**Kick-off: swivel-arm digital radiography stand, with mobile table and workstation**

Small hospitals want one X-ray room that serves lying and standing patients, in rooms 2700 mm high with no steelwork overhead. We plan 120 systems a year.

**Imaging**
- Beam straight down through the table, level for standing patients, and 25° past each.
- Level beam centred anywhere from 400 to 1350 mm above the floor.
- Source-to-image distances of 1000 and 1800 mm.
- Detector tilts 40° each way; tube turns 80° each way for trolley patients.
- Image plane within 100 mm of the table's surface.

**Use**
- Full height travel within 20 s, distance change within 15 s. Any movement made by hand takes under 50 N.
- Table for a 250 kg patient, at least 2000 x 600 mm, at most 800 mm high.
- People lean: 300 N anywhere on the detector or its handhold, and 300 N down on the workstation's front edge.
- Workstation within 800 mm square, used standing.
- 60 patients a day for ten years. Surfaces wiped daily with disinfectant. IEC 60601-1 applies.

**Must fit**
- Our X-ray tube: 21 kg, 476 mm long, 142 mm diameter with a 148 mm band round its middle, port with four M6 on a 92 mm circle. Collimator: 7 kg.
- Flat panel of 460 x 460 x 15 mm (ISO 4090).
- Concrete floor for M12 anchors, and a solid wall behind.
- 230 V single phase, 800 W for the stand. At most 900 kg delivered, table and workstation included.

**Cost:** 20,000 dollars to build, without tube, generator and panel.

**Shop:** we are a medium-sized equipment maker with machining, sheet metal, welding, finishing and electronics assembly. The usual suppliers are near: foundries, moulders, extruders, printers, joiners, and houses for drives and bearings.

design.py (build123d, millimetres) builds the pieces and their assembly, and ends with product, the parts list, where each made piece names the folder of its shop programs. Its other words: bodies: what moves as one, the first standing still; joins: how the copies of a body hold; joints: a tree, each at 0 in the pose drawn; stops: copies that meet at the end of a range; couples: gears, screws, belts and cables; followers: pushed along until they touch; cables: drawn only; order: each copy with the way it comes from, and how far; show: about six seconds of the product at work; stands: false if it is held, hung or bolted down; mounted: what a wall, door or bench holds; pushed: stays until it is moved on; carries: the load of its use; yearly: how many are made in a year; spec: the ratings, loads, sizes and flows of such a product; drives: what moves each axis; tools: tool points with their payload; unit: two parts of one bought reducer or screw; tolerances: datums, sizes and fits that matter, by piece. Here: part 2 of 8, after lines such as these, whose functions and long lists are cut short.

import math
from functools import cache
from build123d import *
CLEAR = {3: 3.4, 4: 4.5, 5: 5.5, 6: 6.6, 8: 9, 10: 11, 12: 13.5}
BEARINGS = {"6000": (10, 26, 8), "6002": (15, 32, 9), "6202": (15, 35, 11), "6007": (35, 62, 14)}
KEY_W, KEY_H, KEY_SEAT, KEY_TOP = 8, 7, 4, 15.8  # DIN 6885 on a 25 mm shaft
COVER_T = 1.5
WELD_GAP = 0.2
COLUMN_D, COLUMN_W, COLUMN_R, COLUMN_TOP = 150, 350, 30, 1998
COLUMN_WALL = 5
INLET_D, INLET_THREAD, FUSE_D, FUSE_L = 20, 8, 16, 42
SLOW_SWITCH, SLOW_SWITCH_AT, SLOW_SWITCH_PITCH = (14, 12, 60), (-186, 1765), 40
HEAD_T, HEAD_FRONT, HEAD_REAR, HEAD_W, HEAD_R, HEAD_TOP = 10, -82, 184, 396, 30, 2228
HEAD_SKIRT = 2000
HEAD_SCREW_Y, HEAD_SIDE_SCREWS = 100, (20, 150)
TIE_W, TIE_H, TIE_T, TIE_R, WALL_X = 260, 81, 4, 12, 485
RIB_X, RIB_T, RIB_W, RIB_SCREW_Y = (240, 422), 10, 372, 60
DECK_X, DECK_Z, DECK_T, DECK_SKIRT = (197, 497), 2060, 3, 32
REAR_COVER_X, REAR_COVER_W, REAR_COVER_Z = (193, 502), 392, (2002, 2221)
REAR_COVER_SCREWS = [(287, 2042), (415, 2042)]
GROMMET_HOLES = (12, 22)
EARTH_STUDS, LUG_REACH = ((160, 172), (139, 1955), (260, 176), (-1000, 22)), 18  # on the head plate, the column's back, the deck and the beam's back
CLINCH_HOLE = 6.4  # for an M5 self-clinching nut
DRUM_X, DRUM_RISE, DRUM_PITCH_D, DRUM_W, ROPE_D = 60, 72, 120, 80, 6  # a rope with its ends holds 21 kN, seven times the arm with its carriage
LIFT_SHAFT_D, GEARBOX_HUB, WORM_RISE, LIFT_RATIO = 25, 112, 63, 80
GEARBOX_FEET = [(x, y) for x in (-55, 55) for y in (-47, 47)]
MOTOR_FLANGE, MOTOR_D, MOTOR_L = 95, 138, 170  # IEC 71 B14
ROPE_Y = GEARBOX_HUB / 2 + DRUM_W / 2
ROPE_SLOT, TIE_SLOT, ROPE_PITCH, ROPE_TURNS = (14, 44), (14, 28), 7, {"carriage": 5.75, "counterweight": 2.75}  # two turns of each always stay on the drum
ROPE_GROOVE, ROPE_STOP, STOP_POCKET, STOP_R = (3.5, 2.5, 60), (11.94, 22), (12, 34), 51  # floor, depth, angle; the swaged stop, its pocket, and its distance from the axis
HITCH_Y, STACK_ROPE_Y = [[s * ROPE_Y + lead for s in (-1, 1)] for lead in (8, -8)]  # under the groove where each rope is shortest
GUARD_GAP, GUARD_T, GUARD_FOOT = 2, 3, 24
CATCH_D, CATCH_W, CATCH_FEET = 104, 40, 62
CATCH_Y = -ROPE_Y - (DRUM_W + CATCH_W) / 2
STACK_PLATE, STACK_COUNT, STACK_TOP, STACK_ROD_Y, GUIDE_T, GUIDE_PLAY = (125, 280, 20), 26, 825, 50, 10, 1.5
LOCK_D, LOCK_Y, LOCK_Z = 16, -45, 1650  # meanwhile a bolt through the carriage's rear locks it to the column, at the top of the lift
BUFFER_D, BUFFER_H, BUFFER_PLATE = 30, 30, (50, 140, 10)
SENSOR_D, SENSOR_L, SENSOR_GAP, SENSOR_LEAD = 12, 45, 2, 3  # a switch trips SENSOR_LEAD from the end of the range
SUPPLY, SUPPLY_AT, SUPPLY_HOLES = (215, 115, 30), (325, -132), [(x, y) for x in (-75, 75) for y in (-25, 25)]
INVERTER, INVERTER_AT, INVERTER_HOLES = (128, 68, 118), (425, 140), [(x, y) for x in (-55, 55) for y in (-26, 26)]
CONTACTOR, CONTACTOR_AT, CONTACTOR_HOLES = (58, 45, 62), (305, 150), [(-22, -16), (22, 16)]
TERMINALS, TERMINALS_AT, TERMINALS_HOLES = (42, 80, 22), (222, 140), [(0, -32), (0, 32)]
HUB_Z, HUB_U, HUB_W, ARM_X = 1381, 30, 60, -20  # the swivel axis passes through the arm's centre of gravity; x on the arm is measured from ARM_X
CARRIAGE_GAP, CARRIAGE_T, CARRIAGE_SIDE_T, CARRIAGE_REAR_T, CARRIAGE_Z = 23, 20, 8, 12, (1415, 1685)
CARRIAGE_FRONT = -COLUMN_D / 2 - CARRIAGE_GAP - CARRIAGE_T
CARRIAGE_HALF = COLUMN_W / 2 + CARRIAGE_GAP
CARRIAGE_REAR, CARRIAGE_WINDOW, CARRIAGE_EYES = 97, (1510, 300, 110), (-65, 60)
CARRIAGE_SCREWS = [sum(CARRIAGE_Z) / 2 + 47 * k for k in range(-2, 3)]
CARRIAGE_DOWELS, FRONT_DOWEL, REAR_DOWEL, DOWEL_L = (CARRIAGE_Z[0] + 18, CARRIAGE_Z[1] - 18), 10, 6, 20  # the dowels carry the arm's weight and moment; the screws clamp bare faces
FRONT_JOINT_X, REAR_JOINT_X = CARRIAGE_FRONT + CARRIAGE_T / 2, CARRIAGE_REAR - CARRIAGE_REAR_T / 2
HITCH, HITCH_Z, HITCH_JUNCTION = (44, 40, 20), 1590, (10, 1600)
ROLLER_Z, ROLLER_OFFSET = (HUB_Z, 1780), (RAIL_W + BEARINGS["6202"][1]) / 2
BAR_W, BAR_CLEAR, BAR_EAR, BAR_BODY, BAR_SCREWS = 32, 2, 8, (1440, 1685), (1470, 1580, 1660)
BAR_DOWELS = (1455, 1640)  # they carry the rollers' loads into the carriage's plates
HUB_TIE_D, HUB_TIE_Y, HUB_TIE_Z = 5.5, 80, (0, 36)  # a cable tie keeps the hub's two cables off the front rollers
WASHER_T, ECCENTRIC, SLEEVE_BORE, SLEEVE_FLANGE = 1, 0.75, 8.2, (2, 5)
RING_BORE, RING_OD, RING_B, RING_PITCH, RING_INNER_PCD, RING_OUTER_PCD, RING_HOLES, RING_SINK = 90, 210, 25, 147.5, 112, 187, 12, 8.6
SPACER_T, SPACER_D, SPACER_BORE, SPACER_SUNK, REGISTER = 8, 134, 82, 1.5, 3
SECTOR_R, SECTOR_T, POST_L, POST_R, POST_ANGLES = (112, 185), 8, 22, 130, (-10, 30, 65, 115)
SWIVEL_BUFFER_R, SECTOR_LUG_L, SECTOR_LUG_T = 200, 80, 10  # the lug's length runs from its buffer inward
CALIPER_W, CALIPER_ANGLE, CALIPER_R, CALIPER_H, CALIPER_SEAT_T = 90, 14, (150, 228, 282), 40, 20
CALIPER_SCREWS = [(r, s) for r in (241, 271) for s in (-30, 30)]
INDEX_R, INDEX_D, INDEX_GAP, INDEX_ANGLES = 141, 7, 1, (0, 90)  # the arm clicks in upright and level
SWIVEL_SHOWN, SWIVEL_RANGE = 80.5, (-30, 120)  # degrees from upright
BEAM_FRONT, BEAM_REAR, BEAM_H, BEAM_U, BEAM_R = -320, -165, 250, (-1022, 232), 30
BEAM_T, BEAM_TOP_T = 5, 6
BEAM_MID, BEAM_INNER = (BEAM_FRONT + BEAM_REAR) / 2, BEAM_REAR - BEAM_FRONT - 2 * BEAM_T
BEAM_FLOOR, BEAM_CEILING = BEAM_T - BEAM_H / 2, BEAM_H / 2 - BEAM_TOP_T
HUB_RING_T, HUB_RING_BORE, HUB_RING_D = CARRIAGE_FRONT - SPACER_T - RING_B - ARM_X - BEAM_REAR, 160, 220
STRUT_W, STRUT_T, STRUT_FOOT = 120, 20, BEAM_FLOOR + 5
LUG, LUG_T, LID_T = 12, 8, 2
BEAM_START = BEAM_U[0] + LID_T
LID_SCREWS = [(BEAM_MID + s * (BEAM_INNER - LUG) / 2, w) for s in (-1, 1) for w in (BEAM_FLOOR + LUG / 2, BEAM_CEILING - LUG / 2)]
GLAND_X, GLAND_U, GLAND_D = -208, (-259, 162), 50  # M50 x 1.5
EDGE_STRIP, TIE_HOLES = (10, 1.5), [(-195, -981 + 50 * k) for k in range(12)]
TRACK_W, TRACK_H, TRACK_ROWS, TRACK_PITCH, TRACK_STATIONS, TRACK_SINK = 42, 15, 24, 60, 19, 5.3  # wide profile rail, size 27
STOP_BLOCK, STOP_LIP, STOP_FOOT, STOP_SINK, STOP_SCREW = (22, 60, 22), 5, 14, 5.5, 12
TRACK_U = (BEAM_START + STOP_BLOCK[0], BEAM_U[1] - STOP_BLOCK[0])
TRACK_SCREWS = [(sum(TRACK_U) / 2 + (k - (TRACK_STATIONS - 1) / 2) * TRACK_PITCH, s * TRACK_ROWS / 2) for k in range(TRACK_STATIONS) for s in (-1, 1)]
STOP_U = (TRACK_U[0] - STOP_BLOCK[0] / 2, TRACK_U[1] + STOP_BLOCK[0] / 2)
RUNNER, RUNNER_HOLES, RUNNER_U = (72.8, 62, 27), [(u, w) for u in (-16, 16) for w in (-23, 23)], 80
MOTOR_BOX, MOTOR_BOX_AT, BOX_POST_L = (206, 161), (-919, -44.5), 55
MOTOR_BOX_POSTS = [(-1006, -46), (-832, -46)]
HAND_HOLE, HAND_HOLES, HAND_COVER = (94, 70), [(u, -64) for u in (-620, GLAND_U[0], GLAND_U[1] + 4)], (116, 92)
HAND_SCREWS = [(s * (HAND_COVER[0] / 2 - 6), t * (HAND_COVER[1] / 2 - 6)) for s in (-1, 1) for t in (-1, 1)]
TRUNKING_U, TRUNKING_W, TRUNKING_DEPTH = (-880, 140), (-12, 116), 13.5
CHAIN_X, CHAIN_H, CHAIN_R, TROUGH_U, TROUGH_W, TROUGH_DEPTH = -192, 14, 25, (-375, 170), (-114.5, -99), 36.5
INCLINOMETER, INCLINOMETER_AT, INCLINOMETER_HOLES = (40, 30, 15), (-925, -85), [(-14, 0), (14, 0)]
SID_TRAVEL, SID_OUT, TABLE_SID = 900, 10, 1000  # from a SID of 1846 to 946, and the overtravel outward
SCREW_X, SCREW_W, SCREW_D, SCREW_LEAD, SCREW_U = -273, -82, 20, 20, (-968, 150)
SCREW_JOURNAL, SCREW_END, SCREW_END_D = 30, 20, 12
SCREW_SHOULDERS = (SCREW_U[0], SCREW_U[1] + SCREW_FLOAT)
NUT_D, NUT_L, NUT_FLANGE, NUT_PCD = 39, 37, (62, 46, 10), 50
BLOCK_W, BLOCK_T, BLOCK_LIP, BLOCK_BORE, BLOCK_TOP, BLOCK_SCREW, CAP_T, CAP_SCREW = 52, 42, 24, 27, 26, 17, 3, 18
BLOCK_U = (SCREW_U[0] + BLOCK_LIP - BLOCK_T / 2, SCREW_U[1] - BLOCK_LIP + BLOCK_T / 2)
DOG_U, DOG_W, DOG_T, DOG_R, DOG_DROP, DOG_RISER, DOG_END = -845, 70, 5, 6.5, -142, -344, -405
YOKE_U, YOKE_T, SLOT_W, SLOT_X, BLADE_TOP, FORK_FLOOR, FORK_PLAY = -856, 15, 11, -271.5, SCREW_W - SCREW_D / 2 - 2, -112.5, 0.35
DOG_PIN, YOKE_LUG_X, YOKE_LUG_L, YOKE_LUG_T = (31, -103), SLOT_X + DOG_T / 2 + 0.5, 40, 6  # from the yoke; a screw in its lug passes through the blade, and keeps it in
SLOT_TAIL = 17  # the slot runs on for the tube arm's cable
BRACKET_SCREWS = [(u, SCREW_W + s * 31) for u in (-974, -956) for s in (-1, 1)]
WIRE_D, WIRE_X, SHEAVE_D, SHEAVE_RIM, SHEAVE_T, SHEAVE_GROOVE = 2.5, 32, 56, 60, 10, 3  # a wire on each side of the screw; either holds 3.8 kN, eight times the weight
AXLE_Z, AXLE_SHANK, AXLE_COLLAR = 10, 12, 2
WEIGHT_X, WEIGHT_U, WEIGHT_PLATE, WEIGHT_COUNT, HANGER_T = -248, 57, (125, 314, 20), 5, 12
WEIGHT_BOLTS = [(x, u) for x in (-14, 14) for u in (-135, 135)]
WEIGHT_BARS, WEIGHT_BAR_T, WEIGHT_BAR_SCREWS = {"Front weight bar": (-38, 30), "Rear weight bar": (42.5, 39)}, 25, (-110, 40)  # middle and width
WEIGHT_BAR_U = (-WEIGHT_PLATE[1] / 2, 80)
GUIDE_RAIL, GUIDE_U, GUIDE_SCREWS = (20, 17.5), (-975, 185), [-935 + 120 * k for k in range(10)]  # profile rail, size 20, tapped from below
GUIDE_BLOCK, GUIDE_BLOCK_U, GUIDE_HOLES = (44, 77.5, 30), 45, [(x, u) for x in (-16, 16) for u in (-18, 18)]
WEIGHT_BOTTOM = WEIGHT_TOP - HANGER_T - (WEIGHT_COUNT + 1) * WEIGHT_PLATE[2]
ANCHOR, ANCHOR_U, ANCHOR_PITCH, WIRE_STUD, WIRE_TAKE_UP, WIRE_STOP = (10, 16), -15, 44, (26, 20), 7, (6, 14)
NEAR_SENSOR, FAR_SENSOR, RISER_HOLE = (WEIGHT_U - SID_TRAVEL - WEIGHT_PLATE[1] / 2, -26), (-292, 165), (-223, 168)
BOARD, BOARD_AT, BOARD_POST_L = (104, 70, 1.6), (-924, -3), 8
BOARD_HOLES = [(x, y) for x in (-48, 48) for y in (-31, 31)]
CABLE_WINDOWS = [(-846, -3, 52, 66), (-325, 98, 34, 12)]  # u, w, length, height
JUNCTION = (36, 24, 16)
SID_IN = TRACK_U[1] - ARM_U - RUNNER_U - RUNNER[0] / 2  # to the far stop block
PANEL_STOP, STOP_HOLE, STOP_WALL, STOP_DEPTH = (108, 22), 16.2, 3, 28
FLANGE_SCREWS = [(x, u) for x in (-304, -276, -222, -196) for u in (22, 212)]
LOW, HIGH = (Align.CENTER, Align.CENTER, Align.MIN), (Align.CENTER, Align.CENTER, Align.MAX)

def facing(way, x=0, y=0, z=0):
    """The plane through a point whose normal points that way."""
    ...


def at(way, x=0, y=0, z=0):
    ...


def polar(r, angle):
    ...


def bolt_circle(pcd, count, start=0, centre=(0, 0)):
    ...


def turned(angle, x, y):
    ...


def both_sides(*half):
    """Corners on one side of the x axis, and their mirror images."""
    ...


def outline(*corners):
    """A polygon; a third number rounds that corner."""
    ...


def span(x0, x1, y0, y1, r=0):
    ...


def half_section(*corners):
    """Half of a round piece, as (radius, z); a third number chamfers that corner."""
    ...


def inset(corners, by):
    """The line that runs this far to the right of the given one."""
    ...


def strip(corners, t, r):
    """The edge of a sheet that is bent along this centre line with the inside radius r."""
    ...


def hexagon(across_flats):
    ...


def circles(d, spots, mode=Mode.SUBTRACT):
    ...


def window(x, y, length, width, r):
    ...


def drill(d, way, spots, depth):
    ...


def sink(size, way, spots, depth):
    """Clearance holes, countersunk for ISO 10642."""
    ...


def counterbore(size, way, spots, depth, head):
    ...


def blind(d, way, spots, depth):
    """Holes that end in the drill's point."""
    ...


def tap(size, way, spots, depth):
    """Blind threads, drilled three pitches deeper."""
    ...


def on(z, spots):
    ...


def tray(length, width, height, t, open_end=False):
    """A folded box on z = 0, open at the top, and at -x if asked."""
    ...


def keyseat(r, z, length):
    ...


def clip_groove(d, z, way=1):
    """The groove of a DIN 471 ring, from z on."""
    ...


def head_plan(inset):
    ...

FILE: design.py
def make_head_rib():
    top, notch, low = DECK_Z - DECK_T - COLUMN_TOP, TIE_W / 2 + WELD_GAP, TIE_T + TIE_R + 2 - TIE_H
    half = [(notch, 0), (notch, low), (notch + 8, low), (RIB_W / 2, 4), (RIB_W / 2, top)]
    with BuildPart() as rib:
        with BuildSketch():
            add(outline(*half, *[(-y, z) for y, z in half[::-1]]))
            window(0, 26, 90, 28, 12)
        extrude(amount=RIB_T)
        tap(5, "+Y", [(s * RIB_SCREW_Y, top, RIB_T / 2) for s in (-1, 1)], 12)
    return rib.part


def make_deck():
    y = REAR_COVER_W / 2 - COVER_T - DECK_T / 2
    units = ((SUPPLY_AT, SUPPLY_HOLES), (INVERTER_AT, INVERTER_HOLES), (CONTACTOR_AT, CONTACTOR_HOLES), (TERMINALS_AT, TERMINALS_HOLES))
    with BuildPart() as deck:
        extrude(facing("+X", DECK_X[0]) * strip([(-y, -DECK_SKIRT), (-y, -DECK_T / 2), (y, -DECK_T / 2), (y, -DECK_SKIRT)], DECK_T, DECK_T), DECK_X[1] - DECK_X[0], dir=(1, 0, 0))
        drill(CLEAR[4], "+Z", [(x + dx, y + dy, 0) for (x, y), spots in units for dx, dy in spots], DECK_T)
        drill(CLEAR[5], "+Z", [(x, s * RIB_SCREW_Y, 0) for x in RIB_X for s in (-1, 1)], DECK_T)
        drill(CLINCH_HOLE, "+Z", [(*EARTH_STUDS[2], 0)], DECK_T)
        with BuildSketch():  # cooling air
            with Locations((340, 0)), GridLocations(16, 1, 8, 1):
                SlotOverall(90, 6, rotation=90)
        extrude(amount=-DECK_T, mode=Mode.SUBTRACT)
        for way, side in (("-Y", -1), ("+Y", 1)):
            drill(CLINCH_HOLE, way, [(x, side * (y + DECK_T / 2), z - DECK_Z) for x, z in REAR_COVER_SCREWS], DECK_T)
    return deck.part


def make_front_cover():
    x, y, screw_z = HEAD_FRONT + COVER_T / 2, (HEAD_W - COVER_T) / 2, COLUMN_TOP + HEAD_T / 2 - HEAD_SKIRT
    with BuildPart() as cover:
        extrude(strip([(HEAD_REAR, -y), (x, -y), (x, y), (HEAD_REAR, y)], COVER_T, HEAD_R - COVER_T), HEAD_TOP - COVER_T - HEAD_SKIRT, dir=(0, 0, 1))
        for plane, spots in ((facing("+X", HEAD_FRONT), (-HEAD_SCREW_Y, HEAD_SCREW_Y)), (facing("-Y", y=HEAD_W / 2), HEAD_SIDE_SCREWS)):
            with BuildSketch(plane):  # notches that drop over the screws
                with Locations(*[(s, screw_z - 4) for s in spots]):
                    SlotCenterToCenter(12, CLEAR[4], rotation=90)
            extrude(amount=COVER_T, mode=Mode.SUBTRACT)
    return cover.part


def make_front_cover_top():
    with BuildPart() as top:
        extrude(head_plan(0), COVER_T)
    return top.part


def make_rear_cover():
    """Built lying on its top."""
    with BuildPart() as cover:
        add(tray(REAR_COVER_X[1] - REAR_COVER_X[0], REAR_COVER_W, REAR_COVER_Z[1] - REAR_COVER_Z[0], COVER_T, open_end=True))
        for way, side in (("-Y", -1), ("+Y", 1)):
            drill(CLEAR[5], way, [(x - sum(REAR_COVER_X) / 2, side * REAR_COVER_W / 2, REAR_COVER_Z[1] - z) for x, z in REAR_COVER_SCREWS], COVER_T)
        with BuildSketch(facing("+X", (REAR_COVER_X[1] - REAR_COVER_X[0]) / 2, 0, 70), facing("-Y", 0, -REAR_COVER_W / 2, 70)):  # vents at the back and on the far side
            with GridLocations(94, 14, 3, 5):
                SlotOverall(80, 5)
        extrude(amount=-COVER_T, mode=Mode.SUBTRACT)
    return cover.part


# ---------------------------------------------------------------- lift drive

LIFT_KEYS = [(0, 50), (-ROPE_Y, 36), (ROPE_Y, 36), (CATCH_Y, 36)]  # place and length
LIFT_CLIPS = (CATCH_Y - CATCH_W / 2, ROPE_Y + DRUM_W / 2)
DRUM_ANCHOR, DRUM_ROOT = 4.5 * ROPE_PITCH, (DRUM_PITCH_D - ROPE_D) / 2
DRUM_BARREL, GUARD_R = DRUM_ROOT + ROPE_GROOVE[1], (DRUM_PITCH_D + ROPE_D + GUARD_T) / 2 + GUARD_GAP
GUARD_SCREW = GUARD_R + GUARD_FOOT - 9


def make_lift_shaft():
    r, (near, far) = LIFT_SHAFT_D / 2, LIFT_CLIPS
    with BuildPart() as shaft:
        revolve(half_section((0, near - 6), (r, near - 6, 1), (r, far + 6, 1), (0, far + 6)), Axis.Z)
        clip_groove(LIFT_SHAFT_D, far)
        clip_groove(LIFT_SHAFT_D, near, -1)
        for z, length in LIFT_KEYS:
            keyseat(r, z, length)
    return shaft.part


def drum_blank(barrel=DRUM_BARREL):
    bore, z = LIFT_SHAFT_D / 2, DRUM_W / 2
    with BuildPart() as blank:
        revolve(half_section((bore, -z, 0.5), (barrel, -z), (barrel, z), (bore, z, 0.5)), Axis.Z)
    return blank.part


def make_rope_drum():
    """Two ropes share its right-hand groove: one winds on as the other pays out. Each ends in a swaged stop, which its own next turn keeps in a pocket."""
    floor, depth, angle = ROPE_GROOVE
    top = depth + 0.3
    with BuildPart() as turn:
        with BuildLine():
            Helix(ROPE_PITCH, ROPE_PITCH, DRUM_ROOT)
        with BuildSketch(Plane.XZ):
            add(outline(*both_sides((DRUM_ROOT, floor / 2), (DRUM_ROOT + top, floor / 2 + top * math.tan(math.radians(angle / 2))))))
        sweep(is_frenet=True)
    with BuildPart() as drum:
        add(drum_blank())
        for k in range(-2, 11):
            add(Pos(0, 0, k * ROPE_PITCH - DRUM_ANCHOR) * Rot(0, 0, 90) * turn.part, mode=Mode.SUBTRACT)
        Box(KEY_TOP, KEY_W, DRUM_W, align=(Align.MIN, Align.CENTER, Align.CENTER), mode=Mode.SUBTRACT)
        for side in (-1, 1):
            with BuildSketch(facing("+Y", 0, STOP_R - STOP_POCKET[0] / 2, side * DRUM_ANCHOR)):
                SlotOverall(*STOP_POCKET[::-1])
            extrude(amount=DRUM_BARREL, mode=Mode.SUBTRACT)
            extrude(facing("+Y", 0, STOP_R - ROPE_D / 2, side * DRUM_ANCHOR) * span(*sorted((0, side * DRUM_BARREL)), -ROPE_PITCH / 2, ROPE_PITCH / 2), DRUM_BARREL, mode=Mode.SUBTRACT)
    return drum.part


def make_rope_guard():
    """Too close for a slack rope to leave its groove."""
    flat, foot = GUARD_R * math.tan(math.radians(22.5)), GUARD_T / 2 - DRUM_RISE
    half = [(GUARD_R + GUARD_FOOT, foot), (GUARD_R, foot), (GUARD_R, flat), (flat, GUARD_R)]
    with BuildPart() as guard:
        extrude(facing("-Y") * strip([*half, *[(-x, z) for x, z in half[::-1]]], GUARD_T, GUARD_T), DRUM_W / 2 - 2, both=True)
        drill(CLEAR[6], "+Z", [(s * GUARD_SCREW, 0, GUARD_T - DRUM_RISE) for s in (-1, 1)], GUARD_T)
    return guard.part


def make_catch_case():
    """Its pawls lock the shaft if that runs away, as after a stripped worm wheel."""
    with BuildPart() as case:
        with Locations((0, 0, -DRUM_RISE)):
            Box(2 * CATCH_FEET + 26, CATCH_W - 4, 10, align=LOW)
            Box(CATCH_D - 24, CATCH_W - 4, DRUM_RISE, align=LOW)
        with Locations(at("+Y")):
            Cylinder(CATCH_D / 2, CATCH_W - 4)
            Cylinder(42, 20.2, mode=Mode.SUBTRACT)
            Cylinder(20.05, CATCH_W, mode=Mode.SUBTRACT)
        drill(CLEAR[8], "+Z", [(s * CATCH_FEET, 0, 10 - DRUM_RISE) for s in (-1, 1)], 10)
    return case.part


def make_catch_wheel():
    r, z = LIFT_SHAFT_D / 2, CATCH_W / 2
    with BuildPart() as wheel:
        revolve(half_section((r, -z), (20, -z), (20, -10), (38, -10), (38, 10), (20, 10), (20, z), (r, z)), Axis.Z)
        Box(KEY_TOP, KEY_W, CATCH_W, align=(Align.MIN, Align.CENTER, Align.CENTER), mode=Mode.SUBTRACT)
    return wheel.part


def stack_plan(hole):
    with BuildSketch() as plan:
        RectangleRounded(*STACK_PLATE[:2], 10)
        circles(hole, [(0, -STACK_ROD_Y), (0, STACK_ROD_Y)])
    return plan.sketch


def make_stack_plate():
    with BuildPart() as plate:
        extrude(stack_plan(20), STACK_PLATE[2])
    return plate.part


def make_stack_lid():
    with BuildPart() as lid:
        extrude(stack_plan(12), STACK_PLATE[2])
        drill(10, "+Z", [(DRUM_X - DRUM_PITCH_D / 2, y, STACK_PLATE[2]) for y in STACK_ROPE_Y], STACK_PLATE[2])
    return lid.part


def make_stack_guide():
    """Only its corners run in the column, clear of the seam, the rail screws and the duct, and with play for the section's tolerance."""
    inset = COLUMN_WALL + GUIDE_PLAY
    with BuildPart() as guide:
        with BuildSketch():
            RectangleRounded(COLUMN_D - 2 * inset, COLUMN_W - 2 * inset, COLUMN_R - inset + 2)
            for side in (-1, 1):
                window(0, side * COLUMN_W / 2, COLUMN_D - 48, COLUMN_W - STACK_PLATE[1] - 4, 5)
                window(side * COLUMN_D / 2, 0, COLUMN_D - STACK_PLATE[0], COLUMN_W - 130, 4)
            circles(CLEAR[12], [(0, -STACK_ROD_Y), (0, STACK_ROD_Y)])
        extrude(amount=GUIDE_T)
    return guide.part


def make_gearbox_case():
    """Worm gearbox, size 063, about its output shaft, which runs along y."""
    with BuildPart() as case:
        with Locations((0, 0, -DRUM_RISE)):
            Box(144, 110, 10, align=LOW)
        extrude(facing("-Y") * span(-72, 72, -DRUM_RISE + 5, 102, 4), 36, both=True)
        with Locations(at("+Y")):
            Cylinder(40, GEARBOX_HUB - 2)
        with Locations(at("+X", 72, 0, WORM_RISE)):
            Cone(36, 52.5, 13, align=LOW)
        with Locations(at("+X", MOTOR_FLANGE, 0, WORM_RISE)):
            Cylinder(52.5, 10, align=HIGH)
        with Locations(at("+Y")):
            Cylinder(56, 44, mode=Mode.SUBTRACT)
            Cylinder(20.05, GEARBOX_HUB, mode=Mode.SUBTRACT)
        drill(30, "+X", [(MOTOR_FLANGE, 0, WORM_RISE)], MOTOR_FLANGE + 55)
        drill(CLEAR[8], "+Z", on(10 - DRUM_RISE, GEARBOX_FEET), 10)
    return case.part


def make_worm_wheel():
    r, z = LIFT_SHAFT_D / 2, GEARBOX_HUB / 2
    with BuildPart() as wheel:
        revolve(half_section((r, -z), (20, -z), (20, -21.9), (30, -21.9), (30, -11), (51, -11), (51, 11), (30, 11), (30, 21.9), (20, 21.9), (20, z), (r, z)), Axis.Z)
        Box(KEY_TOP, KEY_W, GEARBOX_HUB, align=(Align.MIN, Align.CENTER, Align.CENTER), mode=Mode.SUBTRACT)
    return wheel.part


def make_lift_rotor():
    """Worm, rotor and brake disc on one shaft; z = 0 is the motor's flange."""
    with BuildPart() as rotor:
        revolve(half_section((0, -149.9), (14.95, -149.9), (14.95, -138), (11.5, -138), (11.5, -52), (14.95, -52), (14.95, -40), (7, -40), (7, 35), (35, 35), (35, 130), (7, 130), (7, MOTOR_L + 1),
                             (32, MOTOR_L + 1), (32, MOTOR_L + 8), (7, MOTOR_L + 8), (7, MOTOR_L + 55), (0, MOTOR_L + 55)), Axis.Z)
    return rotor.part


def make_lift_motor():
    with BuildPart() as motor:
        Cylinder(52.5, 12, align=LOW)
        with BuildSketch(Plane.XY.offset(12)):
            Circle(MOTOR_D / 2 - 9)
            with PolarLocations(MOTOR_D / 2 - 10, 24):
                Rectangle(19.9, 3)
        extrude(amount=MOTOR_L - 12)
        with Locations((MOTOR_D / 2 - 14, 0, 75)):
            Box(48, 74, 80, align=(Align.MIN, Align.CENTER, Align.CENTER))  # terminal box
        with Locations((0, 0, 25)):
            Cylinder(35.4, 115, align=LOW, mode=Mode.SUBTRACT)
        Cylinder(7.05, MOTOR_L, align=LOW, mode=Mode.SUBTRACT)
    return motor.part


def make_lift_brake():
    with BuildPart() as brake:
        revolve(half_section((33, 0), (43.5, 0), (43.5, 36, 1), (7.5, 36), (7.5, 8.2), (33, 8.2)), Axis.Z)
    return brake.part


def make_lift_encoder():
    with BuildPart() as encoder:
        revolve(half_section((7.05, 0), (29, 0), (29, 34, 2), (0, 34), (0, 20), (7.05, 20)), Axis.Z)
    return encoder.part


def make_swaged_stop(d, length):
    with BuildPart() as stop:
        revolve(half_section((0, 0), (d / 2, 0, 0.1 * d), (d / 2, length, 0.1 * d), (0, length)), Axis.Z)
    return stop.part


def make_swage_stud(d, thread_length, across_flats, barrel):
    with BuildPart() as stud:
        Cylinder(d / 2, thread_length, align=HIGH)
        extrude(hexagon(across_flats), 0.8 * d)
        Cylinder(0.45 * across_flats, barrel, align=LOW)
    return stud.part


def make_buffer():
    with BuildPart() as buffer:
        revolve(half_section((0, -10), (4, -10), (4, 0), (BUFFER_D / 2, 0), (BUFFER_D / 2, BUFFER_H, 2), (0, BUFFER_H)), Axis.Z)
    return buffer.part


def make_sensor():
    """Inductive switch M12 x 1; its face is at z = 0, and it looks toward +z."""
    with BuildPart() as sensor:
        Cylinder(SENSOR_D / 2, SENSOR_L, align=HIGH)
        chamfer(sensor.edges().filter_by(GeomType.CIRCLE), 0.6)
    return sensor.part


def make_slow_switch():
    with BuildPart() as switch:
        Box(SLOW_SWITCH[0], SLOW_SWITCH[2], SLOW_SWITCH[1], align=LOW)
        drill(4, "-Z", [(0, s * SLOW_SWITCH_PITCH / 2, 0) for s in (-1, 1)], 8)
    return switch.part


def make_inlet(pins):
    """Round keyed connector with an M20 x 1.5 thread."""
    with BuildPart() as inlet:
        revolve(half_section((0, -INLET_THREAD), (INLET_D / 2, -INLET_THREAD), (INLET_D / 2, 0), (14, 0), (14, 3), (11, 3), (11, 16), (9, 16), (9, 4), (0, 4)), Axis.Z)
        with Locations(*on(4, bolt_circle(10, pins))):
            Cylinder(1 if pins < 4 else 0.5, 9, align=LOW)
        with Locations((0, 9, 4)):
            Box(3, 3, 12, align=LOW)  # key
    return inlet.part


def make_fuse_holder():
    with BuildPart() as holder:
        revolve(half_section((0, -FUSE_L), (7, -FUSE_L), (7, -12), (FUSE_D / 2, -12), (FUSE_D / 2, 0), (10, 0), (10, 3), (8, 3), (8, 12, 1), (0, 12)), Axis.Z)
    return holder.part


def make_earth_lug():
    with BuildPart() as lug:
        with BuildSketch():
            Circle(5)
            Rectangle(LUG_REACH, 4, align=(Align.MIN, Align.CENTER))
            Circle(2.65, mode=Mode.SUBTRACT)
        extrude(amount=1)
        extrude(span(LUG_REACH - 8, LUG_REACH, -2, 2), 4)  # crimp barrel
    return lug.part


def cased_unit(size, holes, ways):
    """An electrical unit in its case, tapped M4 from below, with a row of screw terminals on a step at +x."""
    length, width, height = size
    with BuildPart() as unit:
        Box(length, width, height, align=LOW)
        with Locations((length / 2, 0, height)):
            Box(28, width - 6, 20, mode=Mode.SUBTRACT)
        with Locations((length / 2 - 7, 0, height - 10)), GridLocations(1, (width - 8) / ways, 1, ways):
            Cylinder(2.5, 2.5, align=LOW)
        drill(4, "-Z", on(0, holes), 7)
    return unit.part


def make_power_supply():
    with BuildPart() as supply:
        add(cased_unit(SUPPLY, SUPPLY_HOLES, 9))
        with Locations((-55, 0, SUPPLY[2])):
            Cylinder(30, 6, mode=Mode.SUBTRACT)  # fan
    return supply.part


def make_inverter():
    with BuildPart() as inverter:
        add(cased_unit(INVERTER, INVERTER_HOLES, 8))
        with Locations((0, 0, 22)), GridLocations(1, 8, 1, 7):
            Box(INVERTER[0], 4, 24, mode=Mode.SUBTRACT)  # heat sink
    return inverter.part


def make_contactor():
    return cased_unit(CONTACTOR, CONTACTOR_HOLES, 4)


def make_terminal_strip():
    with BuildPart() as strip_:
        add(cased_unit(TERMINALS, TERMINALS_HOLES, 10))
        with Locations((-4, 0, TERMINALS[2])), GridLocations(1, (TERMINALS[1] - 8) / 10, 1, 10):  # upper deck
            Cylinder(2.5, 2.5, align=LOW)
    return strip_.part


# ---------------------------------------------------------------- carriage and swivel

INNER_BOLTS = bolt_circle(RING_INNER_PCD, RING_HOLES, 15)
OUTER_BOLTS = bolt_circle(RING_OUTER_PCD, RING_HOLES, 15)
SECTOR_POSTS = [polar(POST_R, 180 - a) for a in POST_ANGLES]
SECTOR_ENDS, SECTOR_REACH = [90 + a - CALIPER_ANGLE for a in SWIVEL_RANGE], CALIPER_W / 2 + BUFFER_H  # the caliper's last places, and how far the sector runs on past them
DOWEL_HOLE = DOWEL_L - CARRIAGE_SIDE_T + 2


def carriage_front_blank():
    """About the swivel axis; z = 0 is its front face."""
    low, top = CARRIAGE_Z[0] - HUB_Z, CARRIAGE_Z[1] - HUB_Z
    half = [(70, -80, 30), (145, -45, 30), (CARRIAGE_HALF, low), (CARRIAGE_HALF, top)]
    with BuildPart() as plate:
        with BuildSketch():
            add(outline(*half, *[(-c[0], *c[1:]) for c in half[::-1]]))
            Circle(RING_BORE / 2, mode=Mode.SUBTRACT)
            circles(HUB_TIE_D, [(HUB_TIE_Y, z) for z in HUB_TIE_Z])
        extrude(amount=CARRIAGE_T)
        sink(8, "+Z", on(CARRIAGE_T, INNER_BOLTS + SECTOR_POSTS), CARRIAGE_T)
        sink(8, "-Z", [(s * ROLLER_OFFSET, z - HUB_Z, 0) for s in (-1, 1) for z in BAR_SCREWS[1:]], CARRIAGE_T)
        blind(FRONT_DOWEL, "+Z", [(s * ROLLER_OFFSET, z - HUB_Z, CARRIAGE_T) for s in (-1, 1) for z in BAR_DOWELS], CARRIAGE_SIDE_T + 2)
        for way, side in (("-X", -1), ("+X", 1)):
            tap(8, way, [(side * CARRIAGE_HALF, z - HUB_Z, CARRIAGE_T / 2) for z in CARRIAGE_SCREWS], 20)
            blind(FRONT_DOWEL, way, [(side * CARRIAGE_HALF, z - HUB_Z, CARRIAGE_T / 2) for z in CARRIAGE_DOWELS], DOWEL_HOLE)
    return plate.part


def make_carriage_front():
    with BuildPart() as plate:
        add(carriage_front_blank())
        drill(SPACER_D + 0.05, "-Z", [(0, 0, 0)], SPACER_SUNK)  # a true seat for the swivel bearing
    return plate.part


def make_carriage_side():
    with BuildPart() as plate:
        with BuildSketch():
            add(span(CARRIAGE_FRONT - 4, CARRIAGE_REAR + 4, CARRIAGE_Z[0], CARRIAGE_Z[1], 4))
            for x, screw, dowel in ((FRONT_JOINT_X, 8, FRONT_DOWEL), (REAR_JOINT_X, 6, REAR_DOWEL)):
                circles(CLEAR[screw], [(x, z) for z in CARRIAGE_SCREWS])
                circles(dowel, [(x, z) for z in CARRIAGE_DOWELS])
            circles(CLEAR[8], [(s * ROLLER_OFFSET, z) for s in (-1, 1) for z in BAR_SCREWS])
            circles(FRONT_DOWEL, [(s * ROLLER_OFFSET, z) for s in (-1, 1) for z in BAR_DOWELS])
            window(0, sum(BAR_SCREWS[:2]) / 2, 70, 70, 20)  # to wipe the rail
            circles(9, [(x, CARRIAGE_Z[0] + 14) for x in CARRIAGE_EYES])  # for cable ties
        extrude(amount=CARRIAGE_SIDE_T)
    return plate.part


def make_carriage_rear():
    with BuildPart() as plate:
        with BuildSketch():
            add(span(-CARRIAGE_HALF, CARRIAGE_HALF, *CARRIAGE_Z))
            window(0, *CARRIAGE_WINDOW, 30)
            circles(LOCK_D, [(LOCK_Y, LOCK_Z)])
        extrude(amount=CARRIAGE_REAR_T)
        for way, side in (("-X", -1), ("+X", 1)):
            tap(6, way, [(side * CARRIAGE_HALF, z, CARRIAGE_REAR_T / 2) for z in CARRIAGE_SCREWS], 15)
            blind(REAR_DOWEL, way, [(side * CARRIAGE_HALF, z, CARRIAGE_REAR_T / 2) for z in CARRIAGE_DOWELS], DOWEL_HOLE)
    return plate.part


def make_hitch():
    """A rope's stud passes through it and hangs on a load cell and a spring, which evens the two ropes' pull."""
    length, width, t = HITCH
    with BuildPart() as hitch:
        with BuildSketch():
            add(outline(*both_sides((0, width / 2), (length, width / 2, 12))))
            circles(CLEAR[10], [(DRUM_X + DRUM_PITCH_D / 2 - CARRIAGE_REAR, 0)])
        extrude(amount=t)
    return hitch.part


def make_roller_bar():
    """Lies beside a rail; its thin ears pass behind the rollers. It runs along x."""
    length, mid = ROLLER_Z[1] - ROLLER_Z[0], sum(ROLLER_Z) / 2
    with BuildPart() as bar:
        with BuildSketch():
            SlotCenterToCenter(length, BAR_W)
        extrude(amount=BAR_EAR)
        extrude(span(BAR_BODY[0] - mid, BAR_BODY[1] - mid, -BAR_W / 2, BAR_W / 2), CARRIAGE_GAP - BAR_CLEAR)
        drill(8, "+Z", [(z - mid, 0, CARRIAGE_GAP) for z in ROLLER_Z + BAR_SCREWS], CARRIAGE_GAP)
        drill(FRONT_DOWEL, "+Z", [(z - mid, 0, CARRIAGE_GAP) for z in BAR_DOWELS], CARRIAGE_GAP)  # the carriage's front is reamed through them
    return bar.part

def roller_sleeve(flange, offset):
    """It centres the shim and stops short of the bar, so that its flange clamps the inner ring. The front rollers are set on the bench, to an offcut of the rail."""
    bore, _, width = BEARINGS["6202"]
    with BuildPart() as sleeve:
        revolve(half_section((0, 0.3 - WASHER_T), (bore / 2, 0.3 - WASHER_T, 0.3), (bore / 2, width), (10.5, width), (10.5, width + flange, 0.5), (0, width + flange)), Axis.Z)
        drill(SLEEVE_BORE, "+Z", [(offset, 0, width + flange)], width + flange + WASHER_T)
        if offset:
            blind(2.5, "+Z", [(0, s * 8.5, width + flange) for s in (-1, 1)], 3)  # for a pin spanner
    return sleeve.part


def make_plain_sleeve():
    return roller_sleeve(SLEEVE_FLANGE[0], 0)


def make_eccentric_sleeve():
    return roller_sleeve(SLEEVE_FLANGE[1], ECCENTRIC)


def make_hub_spacer():
    """It sits in the carriage's recess, and its spigot centres the bearing."""
    bore, spigot, top = SPACER_BORE / 2, RING_BORE / 2 - 0.02, SPACER_T + SPACER_SUNK
    with BuildPart() as spacer:
        revolve(half_section((bore, -REGISTER, 1), (spigot, -REGISTER, 0.5), (spigot, 0), (SPACER_D / 2, 0, 0.5), (SPACER_D / 2, top, 0.5), (bore, top, 1)), Axis.Z)
        drill(CLEAR[8], "+Z", on(top, INNER_BOLTS), top)
    return spacer.part


def make_sector_post():
    with BuildPart() as post:
        revolve(half_section((CLEAR[8] / 2, 0), (11, 0, 0.5), (11, POST_L, 0.5), (CLEAR[8] / 2, POST_L)), Axis.Z)
    return post.part


def make_brake_sector():
    """The caliper grips its rim."""
    first, last = SECTOR_ENDS
    with BuildPart() as sector:
        with BuildSketch():
            Circle(SECTOR_R[1])
            corners = [turned(first, 60, -SECTOR_REACH), turned(first, 400, -SECTOR_REACH), polar(500, (first + last) / 2), turned(last, 400, SECTOR_REACH), turned(last, 60, SECTOR_REACH)]
            add(outline(*corners), mode=Mode.INTERSECT)
            Circle(SECTOR_R[0], mode=Mode.SUBTRACT)
            circles(8, SECTOR_POSTS)
            circles(INDEX_D, [polar(INDEX_R, 90 + a - CALIPER_ANGLE) for a in INDEX_ANGLES])
        extrude(amount=SECTOR_T)
    return sector.part


def make_sector_lug():
    """Welded across each end of the sector; the caliper runs against its rubber buffer."""
    with BuildPart() as lug:
        with BuildSketch():
            add(span(-SECTOR_LUG_L, 0, -BUFFER_D / 2, BUFFER_D / 2))
            Circle(BUFFER_D / 2)
            circles(8, [(0, 0)])
        extrude(amount=SECTOR_LUG_T)
    return lug.part


def ring_track(inner):
    p, h, mid = RING_PITCH / 2 + (0 if inner else 0.1), 7, RING_B / 2
    edge = (RING_BORE if inner else RING_OD) / 2
    return half_section((edge, 0, 1), (p, 0), (p, mid - h), (p + h, mid), (p, mid + h), (p, RING_B), (edge, RING_B, 1))


def make_slewing_inner_ring():
    with BuildPart() as ring:
        revolve(ring_track(True), Axis.Z)
        drill(8, "+Z", on(RING_B, INNER_BOLTS), RING_B)
    return ring.part


def make_slewing_outer_ring():
    with BuildPart() as ring:
        revolve(ring_track(False), Axis.Z)
        drill(CLEAR[8], "+Z", on(RING_B, OUTER_BOLTS), RING_B)
        drill(14, "+Z", on(RING_B, OUTER_BOLTS), RING_SINK)
    return ring.part


def hub_ring_blank():
    bore, rim, top = HUB_RING_BORE / 2, HUB_RING_D / 2, HUB_RING_T + REGISTER
    with BuildPart() as ring:
        revolve(half_section((bore, 0), (rim, 0), (rim, top, 1), (bore, top, 1)), Axis.Z)
    return ring.part


def make_hub_ring():
    """The bearing's seat, its register and its threads are cut after welding."""
    with BuildPart() as ring:
        add(hub_ring_blank())
        drill(RING_OD + 0.05, "+Z", [(0, 0, HUB_RING_T + REGISTER)], REGISTER)
        tap(8, "+Z", on(HUB_RING_T, OUTER_BOLTS), 16)
    return ring.part


def make_hub_strut():
    """Takes the arm's overhang from the hub ring down to the beam's floor, past the thin rear wall."""
    with BuildPart() as strut:
        with BuildSketch():
            add(span(-STRUT_W / 2, STRUT_W / 2, STRUT_FOOT - HUB_W, 0, 8))
            Circle(HUB_RING_D / 2, mode=Mode.SUBTRACT)
        extrude(amount=STRUT_T)
    return strut.part


JAW_Z = CARRIAGE_FRONT - POST_L - SECTOR_T - ARM_X - BEAM_REAR - CALIPER_SEAT_T  # from the caliper's seat to the sector


def make_caliper_seat():
    with BuildPart() as seat:
        with BuildSketch():
            add(span(INDEX_R - 18, CALIPER_R[2], -CALIPER_W / 2, CALIPER_W / 2, 4))
            circles(8, CALIPER_SCREWS)
            circles(16, [(INDEX_R, 0)])
        extrude(amount=CALIPER_SEAT_T)
    return seat.part


def make_caliper():
    """Spring-applied, released by a 24 V coil; x runs out from the swivel axis."""
    inner, outer, foot = CALIPER_R
    with BuildPart() as caliper:
        extrude(span(inner, outer, -CALIPER_W / 2, CALIPER_W / 2, 4), CALIPER_H)
        extrude(span(inner + 20, foot, -CALIPER_W / 2, CALIPER_W / 2, 4), 8)
        with Locations((0, 0, JAW_Z - 2)):
            Cylinder(SECTOR_R[1] + 4, SECTOR_T + 4, align=LOW, mode=Mode.SUBTRACT)
        drill(CLEAR[8], "+Z", on(8, CALIPER_SCREWS), 8)
    return caliper.part


def make_caliper_pad():
    with BuildPart() as pad:
        extrude(span(CALIPER_R[0] + 2, SECTOR_R[1] - 6, -36, 36, 4), 2)
    return pad.part


# ---------------------------------------------------------------- beam

STOP_SCREWS = [(u + out * STOP_LIP / 2, s * STOP_SCREW) for u, out in zip(STOP_U, (-1, 1)) for s in (-1, 1)]
BOARD_POSTS = [(BOARD_AT[0] + x, BOARD_AT[1] + y) for x, y in BOARD_HOLES]
BLOCK_SPOTS = [(SCREW_X + s * BLOCK_SCREW, u) for u in BLOCK_U for s in (-1, 1)]
SLOT_U = (DOG_U - DOG_W / 2 - SID_OUT, DOG_U + DOG_W / 2 + SID_IN + SLOT_TAIL)


def beam_side():
    return outline((BEAM_START, -BEAM_H / 2), (BEAM_U[1], -BEAM_H / 2, BEAM_R), (BEAM_U[1], BEAM_H / 2), (BEAM_START, BEAM_H / 2))


def make_beam_front():
    with BuildPart() as plate:
        with BuildSketch():
            add(beam_side())
            circles(4, TRACK_SCREWS)
            circles(5, STOP_SCREWS)
        extrude(amount=BEAM_T)
    return plate.part


def make_beam_rear():
    with BuildPart() as plate:
        with BuildSketch():
            add(beam_side())
            circles(RING_BORE, [(HUB_U, HUB_W)])
            for opening in CABLE_WINDOWS:
                window(*opening, 5)
            window(BEAM_START, SCREW_W, 36, 42, 4)  # the belt passes here
            circles(5, [*BRACKET_SCREWS, EARTH_STUDS[3]])
            circles(4, MOTOR_BOX_POSTS)
            circles(3, BOARD_POSTS)
            circles(SENSOR_D, [NEAR_SENSOR])
            circles(14, [(YOKE_U + DOG_PIN[0], DOG_PIN[1])])  # to reach the dog's pin
            with Locations(INCLINOMETER_AT):
                circles(CLEAR[4], INCLINOMETER_HOLES)
            for u, w in HAND_HOLES:  # to reach the gland nuts, the wires, the chain and the grease points
                window(u, w, *HAND_HOLE, 15)
                circles(4, [(u + a, w + b) for a, b in HAND_SCREWS])
        extrude(amount=BEAM_T)
    return plate.part


def make_hand_cover():
    with BuildPart() as cover:
        with BuildSketch():
            RectangleRounded(*HAND_COVER, 6)
            circles(CLEAR[4], HAND_SCREWS)
        extrude(amount=COVER_T)
    return cover.part


def make_trunking():
    """Keeps the leads on the rear wall out of the balance weight's way."""
    wall, (low, high) = BEAM_REAR - BEAM_T, TRUNKING_W
    line = inset([(wall, low), (wall - TRUNKING_DEPTH, low), (wall - TRUNKING_DEPTH, high), (wall, high)], COVER_T / 2)
    with BuildPart() as channel:
        extrude(facing("-Y", y=TRUNKING_U[0]) * strip(line, COVER_T, COVER_T), TRUNKING_U[1] - TRUNKING_U[0], dir=(0, 1, 0))
    return channel.part


def make_chain_trough():
    """Carries the energy chain over the gland nuts."""
    wall, (low, high) = BEAM_REAR - BEAM_T, TROUGH_W
    line = inset([(wall, high), (wall, low), (wall - TROUGH_DEPTH, low), (wall - TROUGH_DEPTH, high)], COVER_T / 2)
    with BuildPart() as channel:
        extrude(facing("-Y", y=TROUGH_U[0]) * strip(line, COVER_T, COVER_T), TROUGH_U[1] - TROUGH_U[0], dir=(0, 1, 0))
    return channel.part


def make_inclinometer():
    with BuildPart() as unit:
        Box(*INCLINOMETER, align=LOW)
        drill(4, "-Z", on(0, INCLINOMETER_HOLES), 7)
    return unit.part


def make_beam_floor():
    low = -BEAM_H / 2
    line = inset([(BEAM_U[1], -low), (BEAM_U[1], low), (BEAM_START, low)], BEAM_T / 2)
    with BuildPart() as floor:
        extrude(facing("+X", BEAM_FRONT + BEAM_T) * strip(line, BEAM_T, BEAM_R - BEAM_T), BEAM_INNER, dir=(1, 0, 0))
        extrude(Plane.XY.offset(low) * span(SLOT_X - SLOT_W / 2, SLOT_X + SLOT_W / 2, *SLOT_U, 2), BEAM_T, mode=Mode.SUBTRACT)
        drill(GLAND_D + 0.4, "-Z", [(GLAND_X, u, low) for u in GLAND_U], BEAM_T)
        drill(3.5, "-Z", on(low, TIE_HOLES), BEAM_T)  # for cable ties
        sink(6, "-Z", on(low, BLOCK_SPOTS), BEAM_T)
    return floor.part


def make_beam_top():
    with BuildPart() as plate:
        with BuildSketch():
            add(span(BEAM_FRONT + BEAM_T, BEAM_REAR - BEAM_T, BEAM_START, BEAM_U[1] - BEAM_T))
            circles(6, FLANGE_SCREWS)
            circles(SENSOR_D, [FAR_SENSOR])
            circles(GROMMET_HOLES[1], [RISER_HOLE])
        extrude(amount=BEAM_TOP_T)
        sink(6, "+Z", [(WEIGHT_X, u, BEAM_TOP_T) for u in GUIDE_SCREWS], BEAM_TOP_T)
    return plate.part


def make_lid_lug():
    with BuildPart() as lug:
        Box(LUG, LUG, LUG_T, align=LOW)
        drill(5, "+Z", [(0, 0, LUG_T)], LUG_T)
    return lug.part


def make_beam_lid():
    with BuildPart() as lid:
        with BuildSketch():
            add(span(BEAM_FRONT, BEAM_REAR, -BEAM_H / 2, BEAM_H / 2, 6))
            circles(CLEAR[5], LID_SCREWS)
        extrude(amount=LID_T)
    return lid.part


def make_edge_strip():
    with BuildPart() as band:
        extrude(span(BEAM_FRONT, BEAM_FRONT + EDGE_STRIP[0], BEAM_START, BEAM_U[1] - BEAM_R), EDGE_STRIP[1])
    return band.part


def make_gland():
    with BuildPart() as gland:
        revolve(half_section((0, -10), (GLAND_D / 2, -10), (GLAND_D / 2, 0), (24.3, 0), (24.3, 29), (27, 29), (27, 39, 5), (17.5, 39), (17.5, 36), (0, 36)), Axis.Z)
        extrude(hexagon(55), 9.4)
        extrude(Plane.XY.offset(12) * hexagon(55), 17)
        drill(35, "-Z", [(0, 0, -10)], 40)
    return gland.part


def make_gland_seal():
    with BuildPart() as seal:
        Cylinder(17.5, 2, align=LOW)
    return seal.part


def make_motor_box():
    """Built lying on its back."""
    with BuildPart() as box:
        add(tray(*MOTOR_BOX, BOX_POST_L + COVER_T, COVER_T))
        drill(CLEAR[4], "-Z", [(u - MOTOR_BOX_AT[0], MOTOR_BOX_AT[1] - w, 0) for u, w in MOTOR_BOX_POSTS], COVER_T)
    return box.part


def make_motion_board():
    with BuildPart() as board:
        with BuildSketch():
            RectangleRounded(*BOARD[:2], 2)
            circles(3.2, BOARD_HOLES)
        extrude(amount=BOARD[2])
    return board.part


def make_junction_block():
    with BuildPart() as block:
        Box(*JUNCTION, align=LOW)
        with Locations((0, 0, JUNCTION[2])), GridLocations(8, 1, 4, 1):
            Box(5, 14, 4, mode=Mode.SUBTRACT)  # keyed sockets
    return block.part


def make_emergency_stop():
    with BuildPart() as button:
        revolve(half_section((0, -STOP_DEPTH), (7.5, -STOP_DEPTH), (7.5, -12), (8, -12), (8, 0), (10, 0), (10, 5), (7, 5), (7, 13), (15, 13), (15, 27, 4), (0, 27)), Axis.Z)
    return button.part



def rail_section(width, height, play=0):
    """Across a profile rail, with a ball groove on each side."""
    y, z = width / 2 + play, height - 5
    half = [(y, 0), (y, z - 2.5 + play), (y - 2.5 + play, z), (y, z + 2.5 - play), (y, height + play)]
    return outline(*half, *[(-a, b) for a, b in half[::-1]])


def carriage_block(length, width, height, rail):
    with BuildPart() as block:
        with Locations((0, 0, 4)):
            Box(length, width, height - 4, align=LOW)
        extrude(facing("+X") * rail_section(*rail, 0.05), length, both=True, mode=Mode.SUBTRACT)
    return block.part


def make_track():
    with BuildPart() as rail:
        extrude(facing("+X", TRACK_U[0]) * rail_section(TRACK_W, TRACK_H), TRACK_U[1] - TRACK_U[0])
        drill(CLEAR[4], "+Z", on(TRACK_H, TRACK_SCREWS), TRACK_H)
        drill(7.5, "+Z", on(TRACK_H, TRACK_SCREWS), TRACK_SINK)
    return rail.part


def make_runner():
    with BuildPart() as runner:
        add(carriage_block(*RUNNER, (TRACK_W, TRACK_H)))
        drill(6, "+Z", on(RUNNER[2], RUNNER_HOLES), 7)
    return runner.part


def make_stop_block():
    """Its lip, at +x, meets the runner."""
    length, width, height = STOP_BLOCK
    with BuildPart() as block:
        Box(length, width, height, align=LOW)
        extrude(Plane.XY.offset(STOP_FOOT) * span(-length / 2, length / 2 - STOP_LIP, -width / 2, width / 2), height, mode=Mode.SUBTRACT)
        counterbore(5, "+Z", [(-STOP_LIP / 2, s * STOP_SCREW, STOP_FOOT) for s in (-1, 1)], STOP_FOOT, STOP_SINK)
    return block.part


def make_weight_rail():
    with BuildPart() as rail:
        extrude(facing("+X", GUIDE_U[0]) * rail_section(*GUIDE_RAIL), GUIDE_U[1] - GUIDE_U[0])
        drill(6, "-Z", [(u, 0, 0) for u in GUIDE_SCREWS], 12)
    return rail.part


def make_weight_runner():
    with BuildPart() as runner:
        add(carriage_block(GUIDE_BLOCK[1], GUIDE_BLOCK[0], GUIDE_BLOCK[2], GUIDE_RAIL))
        drill(5, "+Z", [(u, x, GUIDE_BLOCK[2]) for x, u in GUIDE_HOLES], 7)
    return runner.part


HANGER_SCREWS = [(x, u + s * GUIDE_BLOCK_U) for x, u in GUIDE_HOLES for s in (-1, 1)]
WEIGHT_BAR_SPOTS = [(x, u) for x, _ in WEIGHT_BARS.values() for u in WEIGHT_BAR_SCREWS]


def weight_plate(t, hole):
    with BuildPart() as plate:
        with BuildSketch():
            RectangleRounded(*WEIGHT_PLATE[:2], 8)
            circles(hole, WEIGHT_BOLTS)
        extrude(amount=t)
    return plate.part


def make_weight_hanger():
    with BuildPart() as hanger:
        add(weight_plate(HANGER_T, CLEAR[8]))
        edge = FAR_SENSOR[1] - WEIGHT_U - SENSOR_LEAD  # this edge trips the far switch
        extrude(span(-WEIGHT_PLATE[0], FAR_SENSOR[0] - WEIGHT_X + SENSOR_D, edge, WEIGHT_PLATE[1], 4), HANGER_T, mode=Mode.SUBTRACT)
        sink(5, "-Z", on(0, HANGER_SCREWS), HANGER_T)
        sink(6, "-Z", on(0, WEIGHT_BAR_SPOTS), HANGER_T)
    return hanger.part


def weight_bar(name):
    """Beside the runners; with these the weight matches the tube and its arm."""
    half = WEIGHT_BARS[name][1] / 2
    with BuildPart() as bar:
        extrude(span(-half, half, *WEIGHT_BAR_U), WEIGHT_BAR_T)
        tap(6, "-Z", [(0, u, 0) for u in WEIGHT_BAR_SCREWS], 15)
    return bar.part


def make_front_weight_bar():
    return weight_bar("Front weight bar")


def make_rear_weight_bar():
    return weight_bar("Rear weight bar")


def make_weight_plate():
    return weight_plate(WEIGHT_PLATE[2], CLEAR[8])


def make_weight_foot():
    return weight_plate(WEIGHT_PLATE[2], 8)


WIRE_Z = SCREW_W + SHEAVE_D / 2 - WEIGHT_BOTTOM


def make_wire_anchor():
    """A wire's swaged stud is locked in it between two nuts."""
    with BuildPart() as anchor:
        Box(ANCHOR[0], ANCHOR[0], ANCHOR[1], align=HIGH)
        drill(CLEAR[5], "+Y", [(0, ANCHOR[0] / 2, WIRE_Z)], ANCHOR[0])
    return anchor.part


def make_sheave_axle():
    """Pressed into a bearing block; z = 0 is the bearing's shoulder."""
    bore, _, width = BEARINGS["6000"]
    r, shank, end = bore / 2, bore / 2 + 0.015, -AXLE_COLLAR - AXLE_SHANK
    with BuildPart() as axle:
        revolve(half_section((0, end), (shank, end, 0.5), (shank, -AXLE_COLLAR), (7, -AXLE_COLLAR), (7, 0), (r, 0), (r, width + 3, 0.5), (0, width + 3)), Axis.Z)
        clip_groove(bore, width)
    return axle.part


def make_sheave():
    _, od, width = BEARINGS["6000"]
    rim, root, z, groove, seat = SHEAVE_RIM / 2, (SHEAVE_D - WIRE_D) / 2, SHEAVE_T / 2, SHEAVE_GROOVE / 2, od / 2 + 0.015
    with BuildPart() as sheave:
        revolve(half_section((11, -z), (rim, -z, 0.5), (rim, -groove), (root, -groove), (root, groove), (rim, groove), (rim, z, 0.5), (seat, z, 0.5), (seat, -width / 2), (11, -width / 2)), Axis.Z)
    return sheave.part


CAP_SPOTS = [(x * CAP_SCREW, y * CAP_SCREW) for x in (-1, 1) for y in (-1, 1)]


def make_bearing_block():
    low = BEAM_FLOOR - SCREW_W
    with BuildPart() as block:
        extrude(span(-BLOCK_W / 2, BLOCK_W / 2, low, BLOCK_TOP), BLOCK_T)
        drill(BEARINGS["6002"][1], "+Z", [(0, 0, BLOCK_T)], BLOCK_T - BLOCK_LIP)
        drill(BLOCK_BORE, "+Z", [(0, 0, BLOCK_T)], BLOCK_T)
        with Locations((0, 0, BLOCK_T)):
            Cone(BEARINGS["6002"][1] / 2, BEARINGS["6002"][1] / 2 + 0.5, 0.5, align=HIGH, mode=Mode.SUBTRACT)
        tap(4, "+Z", on(BLOCK_T, CAP_SPOTS), 10)
        tap(6, "-Y", [(s * BLOCK_SCREW, low, BLOCK_T / 2) for s in (-1, 1)], 11)
        drill(BEARINGS["6000"][0], "+X", [(BLOCK_W / 2, 0, AXLE_Z)], BLOCK_W)  # for the sheaves' axles
    return block.part


def make_bearing_cap():
    with BuildPart() as cap:
        with BuildSketch():
            RectangleRounded(48, 48, 6)
            Circle(BLOCK_BORE / 2, mode=Mode.SUBTRACT)
            circles(CLEAR[4], CAP_SPOTS)
        extrude(amount=CAP_T)
    return cap.part


PULLEY_U = SCREW_U[0] - SCREW_JOURNAL
NUT_U = YOKE_U - YOKE_T / 2 - NUT_FLANGE[2]
NUT_SPOTS = [polar(NUT_PCD / 2, a) for a in (30, 150, 210, 330)]


def make_ball_screw():
    """z runs along the beam."""
    bore, _, width = BEARINGS["6002"]
    (near, far), r, j, end = SCREW_SHOULDERS, SCREW_D / 2, bore / 2, SCREW_END_D / 2
    with BuildPart() as spindle:
        revolve(half_section((0, PULLEY_U - SCREW_END), (end, PULLEY_U - SCREW_END, 0.5), (end, PULLEY_U), (j, PULLEY_U), (j, near), (r, near), (r, far), (j, far), (j, far + width + 4, 0.5), (0, far + width + 4)), Axis.Z)
        clip_groove(bore, far + width)
        extrude(Plane.XY.offset(PULLEY_U) * span(end - 1, end, -end, end), -SCREW_END, mode=Mode.SUBTRACT)  # flat for the set screw
    return spindle.part


def make_ball_nut():
    with BuildPart() as nut:
        with BuildSketch():
            Circle(NUT_FLANGE[0] / 2)
            Rectangle(*NUT_FLANGE[:2], mode=Mode.INTERSECT)
            circles(CLEAR[5], NUT_SPOTS)
        extrude(amount=NUT_FLANGE[2])
        Cylinder(NUT_D / 2, NUT_L, align=LOW)
        drill(SCREW_D + 0.1, "+Z", [(0, 0, NUT_L)], NUT_L)
    return nut.part


def make_spindle_nut():
    with BuildPart() as nut:
        revolve(half_section((7.5, 0), (10, 0), (10, 0.5), (12.5, 0.5), (12.5, 8, 0.5), (7.5, 8)), Axis.Z)
        with PolarLocations(12.5, 4):
            Box(3, 4, 16, mode=Mode.SUBTRACT)
    return nut.part


YOKE_WIRES, CHAIN_W = [(s * WIRE_X, -SHEAVE_D / 2) for s in (-1, 1)], TROUGH_W[0] + COVER_T + CHAIN_H / 2
